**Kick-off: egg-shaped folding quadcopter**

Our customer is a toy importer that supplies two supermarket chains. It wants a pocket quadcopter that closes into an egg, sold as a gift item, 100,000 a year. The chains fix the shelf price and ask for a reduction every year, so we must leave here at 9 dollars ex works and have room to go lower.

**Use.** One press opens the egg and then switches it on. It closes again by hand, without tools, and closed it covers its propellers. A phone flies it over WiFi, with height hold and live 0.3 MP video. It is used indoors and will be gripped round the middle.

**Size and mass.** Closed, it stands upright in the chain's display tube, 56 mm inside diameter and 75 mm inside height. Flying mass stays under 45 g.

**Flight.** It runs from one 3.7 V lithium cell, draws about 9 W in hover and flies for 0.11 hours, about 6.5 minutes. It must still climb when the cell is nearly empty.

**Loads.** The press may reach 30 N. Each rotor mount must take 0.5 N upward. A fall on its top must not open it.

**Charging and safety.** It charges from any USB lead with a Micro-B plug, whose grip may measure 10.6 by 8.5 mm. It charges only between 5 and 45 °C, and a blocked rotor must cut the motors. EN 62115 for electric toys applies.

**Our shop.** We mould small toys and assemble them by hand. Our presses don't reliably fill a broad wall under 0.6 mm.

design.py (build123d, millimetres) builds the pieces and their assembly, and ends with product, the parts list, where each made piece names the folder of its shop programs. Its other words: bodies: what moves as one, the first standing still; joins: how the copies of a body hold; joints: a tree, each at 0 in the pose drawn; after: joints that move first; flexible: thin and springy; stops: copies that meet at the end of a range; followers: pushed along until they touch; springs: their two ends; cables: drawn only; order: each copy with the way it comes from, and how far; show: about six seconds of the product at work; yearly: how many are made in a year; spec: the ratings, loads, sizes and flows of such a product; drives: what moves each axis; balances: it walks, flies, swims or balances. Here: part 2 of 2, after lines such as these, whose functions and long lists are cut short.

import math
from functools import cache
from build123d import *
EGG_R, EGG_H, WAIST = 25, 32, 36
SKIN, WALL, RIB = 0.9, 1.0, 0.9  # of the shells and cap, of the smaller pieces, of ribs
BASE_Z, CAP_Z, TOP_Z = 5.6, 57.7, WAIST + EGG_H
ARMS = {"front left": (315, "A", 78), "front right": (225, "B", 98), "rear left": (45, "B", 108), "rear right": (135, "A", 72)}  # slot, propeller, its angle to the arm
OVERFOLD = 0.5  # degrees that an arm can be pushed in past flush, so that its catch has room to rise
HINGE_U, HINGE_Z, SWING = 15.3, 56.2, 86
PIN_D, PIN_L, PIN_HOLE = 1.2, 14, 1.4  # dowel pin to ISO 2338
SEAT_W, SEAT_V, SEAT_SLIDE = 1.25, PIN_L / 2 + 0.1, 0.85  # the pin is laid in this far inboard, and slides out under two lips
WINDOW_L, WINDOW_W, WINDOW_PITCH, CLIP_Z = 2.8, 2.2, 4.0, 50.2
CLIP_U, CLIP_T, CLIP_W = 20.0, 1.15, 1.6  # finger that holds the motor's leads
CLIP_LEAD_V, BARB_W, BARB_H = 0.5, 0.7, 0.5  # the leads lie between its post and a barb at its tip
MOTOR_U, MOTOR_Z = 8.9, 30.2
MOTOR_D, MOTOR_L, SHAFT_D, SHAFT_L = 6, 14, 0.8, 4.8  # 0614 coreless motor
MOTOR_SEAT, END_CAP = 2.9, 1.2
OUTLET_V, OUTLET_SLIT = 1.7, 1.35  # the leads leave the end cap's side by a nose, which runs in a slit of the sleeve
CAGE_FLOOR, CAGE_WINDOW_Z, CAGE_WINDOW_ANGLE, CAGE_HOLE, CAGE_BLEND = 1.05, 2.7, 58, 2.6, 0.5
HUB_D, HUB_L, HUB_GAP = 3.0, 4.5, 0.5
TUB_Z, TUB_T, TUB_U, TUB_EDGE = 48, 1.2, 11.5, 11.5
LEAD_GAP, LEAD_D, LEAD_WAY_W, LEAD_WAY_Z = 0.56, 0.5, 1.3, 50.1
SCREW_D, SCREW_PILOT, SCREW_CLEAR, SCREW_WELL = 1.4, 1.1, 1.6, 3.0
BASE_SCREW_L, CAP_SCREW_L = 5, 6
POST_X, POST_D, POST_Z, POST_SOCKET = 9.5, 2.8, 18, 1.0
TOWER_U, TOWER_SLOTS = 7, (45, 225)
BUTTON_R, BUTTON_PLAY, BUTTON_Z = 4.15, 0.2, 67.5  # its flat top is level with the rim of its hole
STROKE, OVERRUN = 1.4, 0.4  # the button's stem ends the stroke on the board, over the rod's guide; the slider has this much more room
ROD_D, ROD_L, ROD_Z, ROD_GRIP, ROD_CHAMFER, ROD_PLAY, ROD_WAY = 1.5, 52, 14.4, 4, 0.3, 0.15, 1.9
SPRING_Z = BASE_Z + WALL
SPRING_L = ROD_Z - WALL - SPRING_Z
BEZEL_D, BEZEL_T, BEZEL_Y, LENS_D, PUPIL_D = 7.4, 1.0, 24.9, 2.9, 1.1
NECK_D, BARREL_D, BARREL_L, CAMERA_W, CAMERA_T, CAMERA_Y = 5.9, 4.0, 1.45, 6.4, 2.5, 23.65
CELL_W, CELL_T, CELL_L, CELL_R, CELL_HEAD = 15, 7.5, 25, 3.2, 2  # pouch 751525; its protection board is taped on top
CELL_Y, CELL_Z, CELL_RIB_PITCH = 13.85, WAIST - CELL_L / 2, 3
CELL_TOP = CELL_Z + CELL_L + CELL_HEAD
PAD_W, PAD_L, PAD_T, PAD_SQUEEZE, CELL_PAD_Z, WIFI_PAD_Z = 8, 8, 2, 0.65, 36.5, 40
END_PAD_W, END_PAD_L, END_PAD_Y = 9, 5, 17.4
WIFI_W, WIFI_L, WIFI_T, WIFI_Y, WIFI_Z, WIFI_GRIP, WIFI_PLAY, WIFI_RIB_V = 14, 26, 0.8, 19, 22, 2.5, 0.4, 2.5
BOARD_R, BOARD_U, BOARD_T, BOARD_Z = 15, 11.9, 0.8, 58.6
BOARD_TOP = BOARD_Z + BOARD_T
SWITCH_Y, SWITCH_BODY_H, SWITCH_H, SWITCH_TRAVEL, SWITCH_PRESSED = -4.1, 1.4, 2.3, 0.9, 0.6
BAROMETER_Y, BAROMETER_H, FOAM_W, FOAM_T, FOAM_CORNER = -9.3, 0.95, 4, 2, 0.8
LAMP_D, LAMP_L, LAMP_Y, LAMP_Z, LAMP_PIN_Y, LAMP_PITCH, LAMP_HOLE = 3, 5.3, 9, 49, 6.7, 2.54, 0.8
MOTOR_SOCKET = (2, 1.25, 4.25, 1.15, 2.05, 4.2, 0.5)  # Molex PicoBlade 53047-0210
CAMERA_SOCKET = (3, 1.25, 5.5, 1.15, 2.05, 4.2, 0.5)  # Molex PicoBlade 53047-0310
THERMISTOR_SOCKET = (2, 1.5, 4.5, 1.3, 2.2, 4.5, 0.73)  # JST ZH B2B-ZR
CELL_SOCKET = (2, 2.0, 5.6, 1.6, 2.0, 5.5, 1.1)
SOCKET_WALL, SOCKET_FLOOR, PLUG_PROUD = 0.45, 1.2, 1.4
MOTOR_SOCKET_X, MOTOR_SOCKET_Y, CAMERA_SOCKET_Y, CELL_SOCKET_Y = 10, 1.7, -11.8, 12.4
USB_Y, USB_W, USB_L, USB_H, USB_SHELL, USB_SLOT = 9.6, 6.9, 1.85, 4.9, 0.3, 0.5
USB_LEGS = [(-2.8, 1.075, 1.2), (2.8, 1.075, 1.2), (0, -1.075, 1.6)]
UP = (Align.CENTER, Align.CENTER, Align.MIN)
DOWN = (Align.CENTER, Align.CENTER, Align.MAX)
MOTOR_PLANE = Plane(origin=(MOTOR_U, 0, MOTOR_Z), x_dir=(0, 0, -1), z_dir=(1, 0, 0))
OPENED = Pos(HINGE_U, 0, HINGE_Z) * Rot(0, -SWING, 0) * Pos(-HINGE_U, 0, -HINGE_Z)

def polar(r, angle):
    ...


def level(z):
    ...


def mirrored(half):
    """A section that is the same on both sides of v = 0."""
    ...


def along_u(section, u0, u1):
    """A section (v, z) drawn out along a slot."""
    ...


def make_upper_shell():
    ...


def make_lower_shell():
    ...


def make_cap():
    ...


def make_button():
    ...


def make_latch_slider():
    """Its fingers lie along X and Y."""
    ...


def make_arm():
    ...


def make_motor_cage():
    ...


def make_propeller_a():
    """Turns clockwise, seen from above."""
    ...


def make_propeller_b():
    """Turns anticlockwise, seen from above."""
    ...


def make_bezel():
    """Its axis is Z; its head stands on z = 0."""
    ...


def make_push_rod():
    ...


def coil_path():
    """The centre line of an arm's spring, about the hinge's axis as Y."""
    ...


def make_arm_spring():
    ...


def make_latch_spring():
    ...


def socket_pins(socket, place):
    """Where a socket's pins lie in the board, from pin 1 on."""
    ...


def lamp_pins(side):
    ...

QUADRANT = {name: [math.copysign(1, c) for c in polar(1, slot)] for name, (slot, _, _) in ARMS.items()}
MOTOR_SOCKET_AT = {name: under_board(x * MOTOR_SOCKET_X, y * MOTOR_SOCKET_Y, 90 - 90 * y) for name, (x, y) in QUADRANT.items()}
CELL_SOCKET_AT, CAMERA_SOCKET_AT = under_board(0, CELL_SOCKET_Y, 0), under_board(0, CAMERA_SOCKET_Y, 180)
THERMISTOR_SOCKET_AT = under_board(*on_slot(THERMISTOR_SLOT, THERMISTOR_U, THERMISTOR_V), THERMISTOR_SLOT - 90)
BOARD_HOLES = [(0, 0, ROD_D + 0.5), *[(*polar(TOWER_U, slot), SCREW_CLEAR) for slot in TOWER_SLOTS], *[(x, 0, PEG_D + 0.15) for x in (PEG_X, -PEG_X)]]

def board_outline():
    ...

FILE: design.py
def make_flight_board():
    sockets = [(CELL_SOCKET, CELL_SOCKET_AT), (THERMISTOR_SOCKET, THERMISTOR_SOCKET_AT), (CAMERA_SOCKET, CAMERA_SOCKET_AT), *[(MOTOR_SOCKET, place) for place in MOTOR_SOCKET_AT.values()]]
    pins = [(x, y, socket[-1]) for socket, place in sockets for x, y in socket_pins(socket, place)]
    lamps = [(x, y, LAMP_HOLE) for side in (1, -1) for x, y in lamp_pins(side)]
    with BuildPart() as board:
        with BuildSketch():
            add(board_outline())
            for x, y, d in BOARD_HOLES + pins + lamps:
                with Locations((x, y)):
                    Circle(d / 2, mode=Mode.SUBTRACT)
            for x, y, length in USB_LEGS:
                with Locations((x, USB_Y + y)):
                    SlotOverall(length, USB_SLOT, mode=Mode.SUBTRACT)
        extrude(amount=BOARD_T)
    return board.part


def foam(width, length, thick):
    with BuildPart() as pad:
        with BuildSketch():
            RectangleRounded(width, length, FOAM_CORNER)
        extrude(amount=thick)
    return pad.part


def make_cell_pad():
    return foam(PAD_W, PAD_L, PAD_T)


def make_wifi_pad():
    return foam(PAD_W, PAD_L, PAD_T)


def make_cell_end_pad():
    return foam(END_PAD_W, END_PAD_L, PAD_T)


def make_barometer_foam():
    return foam(FOAM_W, FOAM_W, FOAM_T)


# ---- Bought parts

def make_motor_can():
    with BuildPart() as can:
        Cylinder(MOTOR_D / 2, MOTOR_L - END_CAP, align=UP)
        fillet(can.edges().sort_by(Axis.Z)[0], 0.3)
        Cylinder(MOTOR_D / 2 - 0.3, MOTOR_L, align=UP)
        with Locations((-MOTOR_D / 2 + 0.6, OUTLET_V, MOTOR_L)):
            Box(1.6, 2 * LEAD_GAP, END_CAP - 0.2, align=DOWN)
        Cylinder(1.1, 0.6, align=DOWN)
        with Locations((0, 0, MOTOR_L - 2)):
            Cylinder(SHAFT_D / 2 + 0.02, MOTOR_L, align=DOWN, mode=Mode.SUBTRACT)
    return can.part


def make_motor_shaft():
    with BuildPart() as shaft:
        with Locations((0, 0, -SHAFT_L)):
            Cylinder(SHAFT_D / 2, SHAFT_L + MOTOR_L - 2.05, align=UP)
        chamfer(shaft.edges().sort_by(Axis.Z)[0], 0.1)
    return shaft.part


def make_hinge_pin():
    with BuildPart() as pin:
        Cylinder(PIN_D / 2, PIN_L, align=UP)
        chamfer(pin.edges().filter_by(GeomType.CIRCLE), 0.11)
    return pin.part


def screw(length):
    with BuildPart() as solid:
        with BuildSketch(Plane.XZ):
            Polygon((0, -length), (0.15, -length), (SCREW_D / 2, 1.12 - length), (SCREW_D / 2, 0), (1.35, 0), (1.35, 0.67), (0.95, 1.16), (0, 1.16), align=None)
        revolve(axis=Axis.Z)
        with BuildSketch(level(1.16)):
            Rectangle(1.4, 0.35)
            Rectangle(0.35, 1.4)
        extrude(amount=-0.6, mode=Mode.SUBTRACT)
    return solid.part


def make_base_screw():
    return screw(BASE_SCREW_L)


def make_cap_screw():
    return screw(CAP_SCREW_L)


def make_cell():
    with BuildPart() as cell:
        with BuildSketch():
            RectangleRounded(CELL_W, CELL_T, CELL_R)
        extrude(amount=CELL_L)
        extrude(cell.faces().sort_by(Axis.Z)[-1], amount=CELL_HEAD, taper=30)
        fillet(cell.faces().sort_by(Axis.Z)[0].edges(), 0.8)
    return cell.part


def make_wifi_board():
    """It stands upright; the chips face the middle of the egg, the camera's connector faces out."""
    with BuildPart() as board:
        Box(WIFI_W, WIFI_T, WIFI_L, align=UP)
        for x, z, w, h, t in ((0, 14, 7, 7, 0.9), (-3, 6.5, 4, 4, 0.9), (3, 6.5, 4, 5, 1.4), (4.5, 20, 2.5, 2, 0.7), (0, 5.5, 5.6, 2.6, -1.0)):
            with BuildSketch(Plane.XZ.offset(-math.copysign(WIFI_T / 2, t))):
                with Locations((x, z)):
                    Rectangle(w, h)
            extrude(amount=-t)
    return board.part


def make_camera():
    """It looks along Z; the face of its housing is z = 0."""
    with BuildPart() as camera:
        Box(CAMERA_W, CAMERA_W, CAMERA_T, align=DOWN)
        Cylinder(BARREL_D / 2, BARREL_L, align=UP)
        with Locations((0, 0, BARREL_L)):
            Cylinder(LENS_D / 2 - 0.25, 0.5, align=DOWN, mode=Mode.SUBTRACT)
    return camera.part


def make_lens():
    with BuildPart() as lens:
        Cylinder(LENS_D / 2 - 0.25, 1.1, align=UP)
        fillet(lens.edges().sort_by(Axis.Z)[-1], 0.4)
        with Locations((0, 0, 1.1)):
            Cylinder(PUPIL_D / 2, 0.15, align=DOWN, mode=Mode.SUBTRACT)
    return lens.part


def make_switch():
    with BuildPart() as switch:
        Box(3.9, 2.9, SWITCH_BODY_H, align=UP)
        Box(4.8, 1.8, 0.15, align=UP)
        with Locations((0, 0, SWITCH_BODY_H)):
            Cylinder(0.83, 0.3 + SWITCH_TRAVEL, align=DOWN, mode=Mode.SUBTRACT)
    return switch.part


def make_switch_plunger():
    with BuildPart() as plunger:
        with Locations((0, 0, SWITCH_H)):
            Cylinder(0.8, SWITCH_H - SWITCH_BODY_H + 0.3, align=DOWN)
    return plunger.part


def make_barometer():
    with BuildPart() as chip:
        Box(2.5, 2, BAROMETER_H, align=UP)
    return chip.part


def plug_section(socket, play):
    """The keyed outline of a plug, about its row of pins."""
    _, _, length, behind, before, *_ = socket
    with BuildSketch() as section:
        with Locations((0, (before - behind) / 2)):
            Rectangle(length - 2 * SOCKET_WALL + play, behind + before - 2 * SOCKET_WALL + play)
        with Locations((0, before - SOCKET_WALL)):
            Rectangle(1 + play, 2 * SOCKET_WALL + play)
    return section.sketch


def header(socket):
    """An upright socket on z = 0, its pins in a row along X."""
    ways, pitch, length, behind, before, height, hole = socket
    with BuildPart() as solid:
        with Locations((0, (before - behind) / 2)):
            Box(length, behind + before, height, align=UP)
        with BuildSketch(level(SOCKET_FLOOR)):
            add(plug_section(socket, 0.02))
        extrude(amount=height, mode=Mode.SUBTRACT)
        with BuildSketch(level(-BOARD_T - 0.4)):
            with GridLocations(pitch, 0, ways, 1):
                Circle(hole / 2 - 0.06)
        extrude(amount=BOARD_T + height - 0.5)
    return solid.part


def plug(socket):
    ways, pitch, _, _, _, height, hole = socket
    with BuildPart() as solid:
        with BuildSketch(level(SOCKET_FLOOR)):
            add(plug_section(socket, 0))
        extrude(amount=height - SOCKET_FLOOR + PLUG_PROUD)
        with BuildSketch(level(SOCKET_FLOOR)):
            with GridLocations(pitch, 0, ways, 1):
                Circle(hole / 2 - 0.07)
        extrude(amount=height - SOCKET_FLOOR, mode=Mode.SUBTRACT)
    return solid.part


def make_charge_socket():
    """It stands on z = 0, with its legs in the board's slots."""
    half, deep, corner = USB_W / 2, USB_L / 2, 0.75
    with BuildPart() as socket:
        with BuildSketch():
            RectangleRounded(USB_W + 2 * USB_SHELL, USB_L + 2 * USB_SHELL, 0.4)
        extrude(amount=USB_H)
        with BuildSketch(level(USB_H)):
            Polygon(*mirrored([(half - corner, -deep), (half, corner - deep), (half, deep)]), align=None)
            with Locations((0, deep - 0.55)):
                Rectangle(5, 0.6, mode=Mode.SUBTRACT)
        extrude(amount=-3.5, mode=Mode.SUBTRACT)
        for x, y, length in USB_LEGS:
            with Locations((x, y)):
                Box(length - 0.4, USB_SHELL, BOARD_T, align=DOWN)
    return socket.part


def lamp():
    """It hangs from the board's underside at z = 0, lens down; its legs are cranked toward +Y."""
    out, drop, leg = LAMP_Y - LAMP_PIN_Y, BOARD_Z - LAMP_Z, 0.25
    centre = [(0, BOARD_T + 0.4), (0, -drop / 3), (out, 1.5 - drop), (out, -drop)]
    with BuildPart() as solid:
        with Locations((0, out, -drop)):
            Cylinder(LAMP_D / 2, LAMP_L, align=DOWN)
            fillet(solid.edges().sort_by(Axis.Z)[0], LAMP_D / 2 - 0.1)
            Cylinder(LAMP_D / 2 + 0.4, 1, align=DOWN)
        for x in (LAMP_PITCH / 2, -LAMP_PITCH / 2):
            add(along_u([(y - leg, z) for y, z in centre] + [(y + leg, z) for y, z in reversed(centre)], x - leg, x + leg))
    return solid.part


def make_front_lamp():
    return lamp()


def make_rear_lamp():
    return lamp()


def make_motor_socket():
    return header(MOTOR_SOCKET)


def make_motor_plug():
    return plug(MOTOR_SOCKET)


def make_thermistor_socket():
    return header(THERMISTOR_SOCKET)


def make_thermistor_plug():
    return plug(THERMISTOR_SOCKET)


def make_camera_socket():
    return header(CAMERA_SOCKET)


def make_cell_socket():
    return header(CELL_SOCKET)


def make_camera_plug():
    return plug(CAMERA_SOCKET)


def make_cell_plug():
    return plug(CELL_SOCKET)


# ---- Places
ARM_AT = {name: Rot(0, 0, slot) * OPENED for name, (slot, _, _) in ARMS.items()}
MOTOR_AT = {name: place * Location(MOTOR_PLANE) for name, place in ARM_AT.items()}
HINGE_AT = {name: Rot(0, 0, slot) * Pos(HINGE_U, 0, HINGE_Z) for name, (slot, _, _) in ARMS.items()}
HUB_AT = {name: MOTOR_AT[name] * Pos(0, 0, -CAGE_FLOOR - HUB_GAP) * Rot(0, 0, turn) for name, (_, _, turn) in ARMS.items()}
HANDS = {hand: [name for name in ARMS if ARMS[name][1] == hand] for hand in "AB"}
FORWARD = Pos(0, 0, WAIST) * Rot(90, 0, 0)

if __name__ == "__main__":
    arm, cage, can, shaft = make_arm(), make_motor_cage(), make_motor_can(), make_motor_shaft()
    propeller_a, propeller_b = make_propeller_a(), make_propeller_b()
    pin, arm_spring, base_screw, cap_screw = make_hinge_pin(), make_arm_spring(), make_base_screw(), make_cap_screw()
    end_pad, motor_socket, motor_plug = make_cell_end_pad(), make_motor_socket(), make_motor_plug()
    assembly = Compound(children=[
        Location() * make_upper_shell(),  # Upper shell-1
        Location() * make_lower_shell(),  # Lower shell-1
        Location() * make_cap(),  # Cap-1
        Location() * make_button(),  # Button-1
        *[ARM_AT[name] * arm for name in ARMS],  # Arm
        *[MOTOR_AT[name] * cage for name in ARMS],  # Motor cage
        *[MOTOR_AT[name] * can for name in HANDS["A"]],  # Motor A
        *[MOTOR_AT[name] * shaft for name in HANDS["A"]],  # Motor A shaft
        *[MOTOR_AT[name] * can for name in HANDS["B"]],  # Motor B
        *[MOTOR_AT[name] * shaft for name in HANDS["B"]],  # Motor B shaft
        *[HUB_AT[name] * propeller_a for name in HANDS["A"]],  # Propeller A
        *[HUB_AT[name] * propeller_b for name in HANDS["B"]],  # Propeller B
        *[HINGE_AT[name] * Pos(0, PIN_L / 2, 0) * Rot(90, 0, 0) * pin for name in ARMS],  # Hinge pin
        *[HINGE_AT[name] * arm_spring for name in ARMS],  # Arm spring
        Rot(0, 0, 45) * make_latch_slider(),  # Latch slider-1
        Pos(0, 0, ROD_Z) * make_push_rod(),  # Push rod-1
        Pos(0, 0, SPRING_Z) * make_latch_spring(),  # Latch spring-1
        FORWARD * Pos(0, 0, BEZEL_Y) * make_bezel(),  # Bezel-1
        FORWARD * Pos(0, 0, CAMERA_Y) * make_camera(),  # Camera-1
        FORWARD * Pos(0, 0, CAMERA_Y + BARREL_L - 0.5) * make_lens(),  # Camera lens-1
        Pos(0, -WIFI_Y, WIFI_Z) * make_wifi_board(),  # WiFi board-1
        Pos(0, CELL_Y + CELL_T / 2, CELL_Z) * make_cell(),  # Cell-1
        Pos(0, CELL_Y + CELL_T, CELL_PAD_Z + PAD_L / 2) * Rot(-90, 0, 0) * make_cell_pad(),  # Cell pad-1
        *[Pos(0, END_PAD_Y, z) * end_pad for z in (CELL_TOP, CELL_Z - PAD_T)],  # Cell end pad
        Pos(0, -WIFI_Y - WIFI_T / 2, WIFI_PAD_Z + PAD_L / 2) * Rot(90, 0, 0) * make_wifi_pad(),  # WiFi pad-1
        Pos(0, 0, BOARD_Z) * make_flight_board(),  # Flight board-1
        Pos(0, SWITCH_Y, BOARD_TOP) * make_switch(),  # Switch-1
        Pos(0, SWITCH_Y, BOARD_TOP) * make_switch_plunger(),  # Switch plunger-1
        Pos(0, BAROMETER_Y, BOARD_TOP) * make_barometer(),  # Barometer-1
        Pos(0, BAROMETER_Y, BOARD_TOP + BAROMETER_H) * make_barometer_foam(),  # Barometer foam-1
        Pos(0, USB_Y, BOARD_TOP) * make_charge_socket(),  # Charge socket-1
        Pos(0, -LAMP_PIN_Y, BOARD_Z) * Rot(0, 0, 180) * make_front_lamp(),  # Front lamp-1
        Pos(0, LAMP_PIN_Y, BOARD_Z) * make_rear_lamp(),  # Rear lamp-1
        *[MOTOR_SOCKET_AT[name] * motor_socket for name in ARMS],  # Motor socket
        *[MOTOR_SOCKET_AT[name] * motor_plug for name in ARMS],  # Motor plug
        THERMISTOR_SOCKET_AT * make_thermistor_socket(),  # Thermistor socket-1
        THERMISTOR_SOCKET_AT * make_thermistor_plug(),  # Thermistor plug-1
        CELL_SOCKET_AT * make_cell_socket(),  # Cell socket-1
        CELL_SOCKET_AT * make_cell_plug(),  # Cell plug-1
        CAMERA_SOCKET_AT * make_camera_socket(),  # Camera socket-1
        CAMERA_SOCKET_AT * make_camera_plug(),  # Camera plug-1
        *[Pos(x, 0, POST_Z - WALL) * Rot(180, 0, 0) * base_screw for x in (POST_X, -POST_X)],  # Base screw
        *[Pos(*polar(TOWER_U, slot), BOARD_Z - WALL) * Rot(180, 0, 0) * cap_screw for slot in TOWER_SLOTS],  # Cap screw
    ])


def point(place, *at):
    return [round(c, 3) for c in (place * Pos(*at)).position]


def way(place, *along):
    return [round(c, 5) for c in ((place * Pos(*along)).position - place.position).normalized()]


def moulded(folder, material="ABS", finish="#2b2c31 plastic"):
    return {"folder": folder, "material": material, "finish": finish}


def plug_backs(socket, place):
    """Where the leads enter a socket's plug, from pin 1 on."""
    return [(x, y, BOARD_Z - socket[5] - PLUG_PROUD) for x, y in socket_pins(socket, place)]


def motor_leads(name):
    """From the motor's nose along the arm and under the clip; then free under the hinge, through the back wall, and by a loop in the side lobe to the plug.
    They slide in the wall's notch as the arm folds, and the loop lets the board be plugged in above the shell."""
    (slot, hand, _), (sx, sy) = ARMS[name], QUADRANT[name]
    body, on_arm, on_frame = f"arm {name}", ARM_AT[name], Rot(0, 0, slot)
    for colour, back in zip({"A": ("white", "black"), "B": ("red", "blue")}[hand], plug_backs(MOTOR_SOCKET, MOTOR_SOCKET_AT[name])):
        side = math.copysign(1, abs(back[0]) - MOTOR_SOCKET_X)
        near, low = side * LEAD_GAP / 2, LEAD_WAY_Z + side * LEAD_GAP / 2
        arm_way = [((MOTOR_U + MOTOR_L - 0.5, OUTLET_V + near, MOTOR_Z + MOTOR_D / 2 + 0.2), ABOVE), ((22.7, 1 + near, 39), (-0.03, -0.2, 1)), ((22, CLIP_LEAD_V + near, 45.5), (-0.2, 0, 1)),
                   ((CLIP_U + 0.75, CLIP_LEAD_V + near, CLIP_Z), (-0.5, 0, 1)), ((19.3, CLIP_LEAD_V + near, 52.3), (-0.8, 0, 0.6))]
        loop = [((8.2, 5.8, low), (0.55, -1, -0.1)), ((12.3, 2.8, low - 0.3), (1, -0.35, 0)), ((16.8, 1, low - 0.3), (1, 0, 0)), ((18.9, 3.1, low), (0, 1, 0.1)),
                ((16.8, 5.2, low + 0.5), (-1, 0, 0.1)), ((13.3, 3.2, low + 0.6), (-1, -0.6, 0))]
        yield {"d": LEAD_D, "finish": f"{colour} plastic", "through": [
            *[[body, point(on_arm, *p), way(on_arm, *d)] for p, d in arm_way],
            ["frame", point(on_frame, TUB_U + WALL / 2, near, LEAD_WAY_Z + LEAD_D), way(on_frame, -1, 0, -0.1)],
            *[["frame", [sx * x, sy * y, z], [sx * dx, sy * dy, dz]] for (x, y, z), (dx, dy, dz) in loop],
            ["frame", list(back), ABOVE]]}


def fixed_cable(d, colour, *stations):
    return {"d": d, "finish": f"{colour} plastic", "through": [["frame", list(at), list(along)] for at, along in stations]}


def hanging_lead(d, colour, start, y, *onward):
    """A lead that leaves the cell or the WiFi board, hangs in a loop in the plane y, and rises to its plug: long enough to be plugged in above the shell."""
    (x, start_y, z), radius = start, 3.2
    return fixed_cable(d, colour, (start, (0, y - start_y, -2)), ((-radius, y, z - 7), BELOW), ((0, y, z - 7 - radius), (1, 0, 0)), ((radius, y, z - 7), ABOVE), *onward)


NUMBER = {name: k + 1 for k, name in enumerate(ARMS)}
MOTOR = {name: f"Motor {hand}-{HANDS[hand].index(name) + 1}" for name, (_, hand, _) in ARMS.items()}
SHAFT = {name: copy.replace("-", " shaft-") for name, copy in MOTOR.items()}
PROPELLER = {name: copy.replace("Motor", "Propeller") for name, copy in MOTOR.items()}
ALIGNED = {f"rotor {name}": -turn for name, (_, _, turn) in ARMS.items()}  # blades in line with their slots
SPIN = {f"rotor {name}": -1 if hand == "A" else 1 for name, (_, hand, _) in ARMS.items()}
WALL_TIP, ARM_TIP = coil_path()[0] @ 0, coil_path()[-1] @ 1
MOTOR_NAME = "coreless DC motor 0614 3.7 V 4 W 19000 rpm/V 0.8 ohm, 0.8 shaft, side outlet, {}"
SWITCH_NAME = "detector switch 3.9 x 2.9 x 2.3, 12 V 50 mA, 0.4 N, closes after 0.3 of its 0.9 mm travel"
CAMERA_NAME = "camera module 0.3 MP with lens and flex tail, 3 V"
ABOVE, BELOW = [0, 0, 1], [0, 0, -1]
PLUGGED = [(f"{kind} socket-{k}", f"{kind} plug-{k}") for kind, count in (("Motor", len(ARMS)), ("Cell", 1), ("Thermistor", 1), ("Camera", 1)) for k in range(1, count + 1)]
SOCKETS, PLUGS = map(list, zip(*PLUGGED))
LAMPS = ["Front lamp-1", "Rear lamp-1"]


def arm_steps(name):
    k, down = NUMBER[name], way(MOTOR_AT[name], 0, 0, -1)
    return [{"put": [f"Arm-{k}"]}, {"put": [MOTOR[name], SHAFT[name]], "from": down, "travel": 16}, {"put": [f"Motor cage-{k}"], "from": down, "travel": 18},
            {"put": [PROPELLER[name]], "from": down, "travel": 6}, {"put": [f"Arm spring-{k}"], "from": down, "travel": 10},
            {"put": [f"Hinge pin-{k}"], "from": way(HINGE_AT[name], 0, 1, 0), "travel": PIN_L + 1}]


product = {
    "name": "Folding egg quadcopter",
    "yearly": 100000,
    "pieces": {
        "Upper shell": moulded("upper_shell"),
        "Lower shell": moulded("lower_shell"),
        "Cap": moulded("cap"),
        "Button": moulded("button"),
        "Arm": moulded("arm"),
        "Motor cage": moulded("motor_cage"),
        "Bezel": moulded("bezel"),
        "Propeller A": moulded("propeller_a", "PA6"),
        "Propeller B": moulded("propeller_b", "PA6"),
        "Latch slider": moulded("latch_slider", "acetal (POM)", "white plastic"),
        "Push rod": {"folder": "push_rod", "material": "stainless steel 304", "finish": "stainless steel"},
        "Arm spring": {"folder": "arm_spring", "material": "spring steel", "finish": "steel", "flexible": True},
        "Latch spring": {"folder": "latch_spring", "material": "spring steel", "finish": "steel"},
        "Flight board": {"folder": "flight_board", "material": "FR4", "finish": "green plastic"},
        "Cell pad": {"folder": "cell_pad", "material": "foam", "finish": "black foam"},
        "WiFi pad": {"folder": "cell_pad", "material": "foam", "finish": "black foam"},
        "Cell end pad": {"folder": "cell_end_pad", "material": "foam", "finish": "black foam"},
        "Barometer foam": {"folder": "barometer_foam", "material": "foam", "finish": "black foam"},
        **{f"Motor {hand}{part}": {"bought": MOTOR_NAME.format(turning), "material": "steel", "finish": "chrome", "grams": grams}
           for hand, turning in (("A", "anticlockwise seen from the shaft, white and black leads"), ("B", "clockwise seen from the shaft, red and blue leads"))
           for part, grams in (("", 1.63), (" shaft", 0.07))},
        "Hinge pin": {"bought": f"ISO2338 {PIN_D}x{PIN_L}"},
        "Base screw": {"bought": f"TAPPING {SCREW_D}x{BASE_SCREW_L}"},
        "Cap screw": {"bought": f"TAPPING {SCREW_D}x{CAP_SCREW_L}"},
        "Cell": {"bought": "lithium polymer cell 751525 3.7 V 200 mAh 35C with protection circuit and thermistor 10k on leads of its own, sleeved", "finish": "black plastic", "grams": 5.2},
        "WiFi board": {"bought": "WiFi video module 2.4 GHz 3.7 V 0.6 W with serial port", "material": "FR4", "finish": "#1d4a78 plastic", "grams": 1.7},
        "Camera": {"bought": CAMERA_NAME, "finish": "black plastic", "grams": 0.3},
        "Camera lens": {"bought": CAMERA_NAME, "material": "acrylic", "finish": "#5a6fd0 plastic", "grams": 0.01},
        "Switch": {"bought": SWITCH_NAME, "finish": "steel", "grams": 0.03},
        "Switch plunger": {"bought": SWITCH_NAME, "finish": "black plastic", "grams": 0.005},
        "Barometer": {"bought": "pressure sensor BMP280 3 V", "finish": "steel", "grams": 0.01},
        "Charge socket": {"bought": "socket USB Micro-B upright, Molex 105133-0001, 1.8 A, 10000 matings", "finish": "steel", "grams": 0.25},
        "Front lamp": {"bought": "blue LED 3 mm, diffused, 20 mA, legs cranked", "finish": "#3c55a8 plastic", "grams": 0.12},
        "Rear lamp": {"bought": "red LED 3 mm, diffused, 20 mA, legs cranked", "finish": "#a82c2c plastic", "grams": 0.12},
        "Motor socket": {"bought": "socket Molex PicoBlade 53047-0210, 2 pins, 1.5 A", "finish": "white plastic", "grams": 0.05},
        "Motor plug": {"bought": "plug Molex PicoBlade 51021-0200, 2 pins, 1.5 A", "finish": "white plastic", "grams": 0.04},
        "Thermistor socket": {"bought": "socket JST ZH B2B-ZR, 2 pins, 1 A", "finish": "white plastic", "grams": 0.06},
        "Thermistor plug": {"bought": "plug JST ZH ZHR-2, 2 pins, 1 A", "finish": "white plastic", "grams": 0.04},
        "Cell socket": {"bought": "socket BT2.0, 2 pins, 9 A", "finish": "white plastic", "grams": 0.15},
        "Cell plug": {"bought": "plug BT2.0, 2 pins, 9 A", "finish": "white plastic", "grams": 0.1},
        "Camera socket": {"bought": "socket Molex PicoBlade 53047-0310, 3 pins, 1 A", "finish": "white plastic", "grams": 0.07},
        "Camera plug": {"bought": "plug Molex PicoBlade 51021-0300, 3 pins, 1 A", "finish": "white plastic", "grams": 0.05},
    },
    "bodies": {
        "frame": ["Upper shell-1"],
        **{f"arm {name}": [f"Arm-{k}", f"Motor cage-{k}", MOTOR[name]] for name, k in NUMBER.items()},
        **{f"rotor {name}": [SHAFT[name], PROPELLER[name]] for name in ARMS},
        "button": ["Button-1"],
        "latch": ["Latch slider-1", "Push rod-1"],
        "switch": ["Switch plunger-1"],
    },
    "joins": [
        # Motors, cages, propellers and the rod are pressed on crush ribs
        *[[MOTOR[name], f"Arm-{k}", "press"] for name, k in NUMBER.items()],
        *[[f"Motor cage-{k}", f"Arm-{k}", "snap"] for k in NUMBER.values()],
        *[[f"Motor cage-{k}", MOTOR[name], "press"] for name, k in NUMBER.items()],
        *[[PROPELLER[name], SHAFT[name], "press"] for name in ARMS],
        ["Push rod-1", "Latch slider-1", "press"],
        ["Camera-1", "Bezel-1", "glue"],
        ["Camera lens-1", "Camera-1", "glue"],
        *[[pad, "Cell-1", "glue"] for pad in ("Cell pad-1", "Cell end pad-1", "Cell end pad-2")],
        ["WiFi pad-1", "WiFi board-1", "glue"],
        ["Barometer foam-1", "Barometer-1", "glue"],  # only round the lid's edge, so that its port stays open
        *[[copy, "Flight board-1", "solder"] for copy in ("Switch-1", "Barometer-1", "Charge socket-1", *SOCKETS, *LAMPS)],
        # The plugs hold by their contacts' friction and pull out by hand
        *[[plug_copy, socket_copy, "press"] for socket_copy, plug_copy in PLUGGED],
    ],
    "joints": [
        {"name": "button", "type": "slide", "on": "frame", "moves": "button", "at": [0, 0, TOP_Z], "axis": BELOW, "range": [0, STROKE]},
        {"name": "latch", "type": "slide", "on": "frame", "moves": "latch", "at": [0, 0, ROD_Z], "axis": BELOW, "range": [0, STROKE + OVERRUN]},
        {"name": "switch", "type": "slide", "on": "frame", "moves": "switch", "at": [0, SWITCH_Y, BOARD_TOP + SWITCH_H], "axis": BELOW, "range": [0, SWITCH_TRAVEL]},
        # The button is needed only to open: a closing hook bends its own finger of the slider aside
        *[{"name": f"fold {name}", "type": "hinge", "on": "frame", "moves": f"arm {name}", "at": point(HINGE_AT[name], 0, 0, 0), "axis": way(HINGE_AT[name], 0, 1, 0),
           "range": [0, SWING + OVERFOLD], "after": {"button": STROKE, f"rotor {name}": ALIGNED[f"rotor {name}"]}} for name in ARMS],
        *[{"name": f"rotor {name}", "type": "hinge", "on": f"arm {name}", "moves": f"rotor {name}", "at": point(MOTOR_AT[name], 0, 0, 0), "axis": way(MOTOR_AT[name], 0, 0, 1)} for name in ARMS],
    ],
    "followers": [
        {"joint": "latch", "between": ["Push rod-1", "Button-1"], "toward": -1},
        {"joint": "switch", "between": ["Switch plunger-1", "Button-1"], "toward": -1},
    ],
    "stops": [
        {"joint": "button", "at": 0, "between": ["Button-1", "Cap-1"]},
        {"joint": "button", "at": STROKE, "between": ["Button-1", "Flight board-1"]},
        {"joint": "latch", "at": STROKE + OVERRUN, "between": ["Latch slider-1", "Lower shell-1"]},
        *[{"joint": f"fold {name}", "at": at, "between": [f"Arm-{k}", shell]} for name, k in NUMBER.items() for at, shell in ((0, "Upper shell-1"), (SWING + OVERFOLD, "Lower shell-1"))],
    ],
    "springs": [
        {"copy": "Latch spring-1", "from": ["frame", [0, 0, SPRING_Z]], "to": ["latch", [0, 0, SPRING_Z + SPRING_L]]},
        *[{"copy": f"Arm spring-{k}", "from": ["frame", point(HINGE_AT[name], *WALL_TIP)], "to": [f"arm {name}", point(HINGE_AT[name], *ARM_TIP)]} for name, k in NUMBER.items()],
    ],
    # Direct drive, 0.5 N mm an ampere. A rotor lifts 9 g at 34,000 rpm (0.35 N mm, 0.8 A) and 12.5 g at 40,000 rpm (0.5 N mm, 1.1 A).
    # With 0.14 ohm in the cell, its circuit and the shunt, and 0.08 in each MOSFET and its leads, the four lift 60 g on a full cell,
    # 52 g at half charge (3.8 V) and 50 g near the end (3.7 V), against 38 g with all leads.
    "drives": [{"joint": f"rotor {name}", "by": [MOTOR[name], SHAFT[name]], "rated": 0.0004, "peak": 0.0005, "speed": 40000 * 6, "brake": False} for name in ARMS],
    "balances": True,
    # Rails
    #   VBAT  3.7 V from the cell (35C: 7 A) by two 26 AWG leads and J1: 2.8 A in hover, 5.4 A flat out on a full cell. The cell's own circuit cuts off a short.
    #   VUSB  5 V, 0.26 A, from any USB lead by J2 to the charger U5, which reads the cell's thermistor by two leads and J4, and charges only from 5 to 45 C.
    #   +3V0  3.0 V, 15 mA, from the regulator U4: controller U1, inertial sensor U2 and barometer U3 (both on I2C). The controller sinks the two lamps from VBAT, 6 and 9 mA.
    #   VCAM  3.7 V, 0.17 A, from VBAT by the switch Q5: WiFi board and camera, by J3 and three leads (supply, ground, serial commands).
    # Motors: 1.3 A each at most, from VBAT by the sockets M1 to M4 and two 32 AWG leads each to the low-side MOSFETs Q1 to Q4 (5.7 A), with flyback diodes.
    # The controller reads the whole current at the shunt R15, and stops all motors when one is blocked.
    # SW1, under the button, holds the controller in reset, so that the pull-downs turn all four MOSFETs off whatever its program does.
    # Let go, the controller stays off if it was on, and starts if it was off. No brakes, encoders or fans.
    "cables": [
        *[lead for name in ARMS for lead in motor_leads(name)],
        *[hanging_lead(1.0, colour, (x, CELL_Y - 0.2, CELL_TOP - CELL_HEAD), y, (back, ABOVE))
          for colour, x, y, back in zip(("black", "red"), (-3.6, -2.4), (CELL_Y - 0.6, CELL_Y - 1.7), plug_backs(CELL_SOCKET, CELL_SOCKET_AT))],
        *[hanging_lead(LEAD_D, "white", (x, CELL_Y, CELL_TOP - CELL_HEAD - 1), y, ((0, 11.4, z), (-1, 0, 1)), ((-3.6, 8.6, z + 3), (-1, -1, 0.2)), (back, ABOVE))
          for x, y, z, back in zip((-1.4, -0.7), (CELL_Y - 2.5, CELL_Y - 3.1), (47.6, 46.8), plug_backs(THERMISTOR_SOCKET, THERMISTOR_SOCKET_AT))],
        *[hanging_lead(0.6, colour, (x, WIFI_T / 2 - WIFI_Y, WIFI_Z + WIFI_L - 3), y, (back, ABOVE))
          for colour, x, y, back in zip(("yellow", "black", "red"), (-5.6, -4.8, -4), (-14.2, -15, -15.8), plug_backs(CAMERA_SOCKET, CAMERA_SOCKET_AT))],
        *[fixed_cable(0.3, "orange", ((x, CAMERA_T - CAMERA_Y - 0.3, WAIST - CAMERA_W / 2), BELOW), ((x, -WIFI_Y - 0.9, WIFI_Z + 6.8), (0, 0.4, -1)))
          for x in (-0.9, -0.3, 0.3, 0.9)],
        fixed_cable(0.6, "grey", ((5.8, -WIFI_Y - WIFI_T / 2, WIFI_Z + 2), (0, -0.6, 0.8)), ((5.8, -21.5, WAIST), ABOVE), ((5.2, -20.2, 49), (-0.1, 0.3, 1)), ((4.4, -17.8, 54), (-0.2, 0.5, 1))),  # antenna
    ],

    "order": [
        {"put": ["Upper shell-1"]},
        # Their pads grip the cell and the WiFi board in the upper shell, and their plugs are drawn up through the tub
        {"group": "cell", "steps": [
            {"put": ["Cell-1"]},
            {"put": ["Cell pad-1"], "from": [0, 1, 0], "travel": 5},
            {"put": ["Cell end pad-1"], "from": ABOVE, "travel": 5},
            {"put": ["Cell end pad-2"], "from": BELOW, "travel": 5}]},
        {"put": ["@cell"], "from": BELOW, "travel": 35},
        {"group": "wifi", "steps": [{"put": ["WiFi board-1"]}, {"put": ["WiFi pad-1"], "from": [0, -1, 0], "travel": 5}]},
        {"put": ["@wifi"], "from": BELOW, "travel": 30},
        # An arm starts tipped up over the tub, with the leg of its slack spring on the back wall, and winds the spring as it is swung down.
        # Its pin is then lowered into the groove, where the spring slides it out under the lips and keeps it. Only the last two moves are listed
        *[step for name, (slot, _, _) in ARMS.items() for step in (
            {"group": f"arm {name}", "steps": arm_steps(name)}, {"put": [f"@arm {name}"], "path": [[*polar(-SEAT_SLIDE, slot), 0], [0, 0, 20]]})],
        {"group": "board", "steps": [
            {"put": ["Flight board-1"]},
            {"put": ["Switch-1", "Switch plunger-1"], "from": ABOVE, "travel": 6},
            {"put": ["Barometer-1", "Charge socket-1"], "from": ABOVE, "travel": 6},
            {"put": SOCKETS + LAMPS, "from": BELOW, "travel": 8},
            {"put": ["Barometer foam-1"], "from": ABOVE, "travel": 6},
            # All seven plugs go in while the board is held in the open, above the shell
            {"put": PLUGS, "from": BELOW, "travel": 8}]},
        {"put": ["@board"], "from": ABOVE, "travel": 22},
        {"group": "cap", "steps": [{"put": ["Cap-1"]}, {"put": ["Button-1"], "from": BELOW, "travel": 13}]},
        {"put": ["@cap"], "from": ABOVE, "travel": 12},
        {"put": ["Cap screw-1", "Cap screw-2"], "from": BELOW, "travel": 30},
        {"group": "camera", "steps": [{"put": ["Camera-1", "Camera lens-1"]}, {"put": ["Bezel-1"], "from": [0, -1, 0], "travel": 5}]},
        {"put": ["@camera"], "from": BELOW, "travel": 20},
        {"group": "latch", "steps": [{"put": ["Latch slider-1"]}, {"put": ["Push rod-1"], "from": ABOVE, "travel": 8}]},
        {"put": ["@latch"], "from": BELOW, "travel": 52},
        {"put": ["Latch spring-1"], "from": BELOW, "travel": 8},
        {"put": ["Lower shell-1"], "from": BELOW, "travel": 35},
        {"put": ["Base screw-1", "Base screw-2"], "from": BELOW, "travel": 20},
    ],
    "show": [
        {"move": {**ALIGNED, "button": STROKE}, "seconds": 0.6},
        {"move": {f"fold {name}": SWING for name in ARMS}, "seconds": 1.2},
        {"move": {"button": 0}, "seconds": 0.6},
        {"move": {"button": STROKE}, "seconds": 0.3},
        {"move": {f"fold {name}": 0 for name in ARMS}, "seconds": 0.6},
        {"move": {"button": 0}, "seconds": 0.2},
        {"move": {joint: sign * 2160 for joint, sign in SPIN.items()}, "seconds": 3, "steady": True},
    ],
    "spec": {"grams": 34, "size": [None, None, BUTTON_Z], "volts": 3.7, "watts": 9, "run_hours": 0.11,
             "loads": [{"joint": "button", "newtons": 30},  # a firm finger
                       {"on": "Arm-1", "newtons": 0.5, "way": ABOVE, "at": point(MOTOR_AT["front left"], 0, 0, MOTOR_L)}]},  # four times a rotor's thrust
}
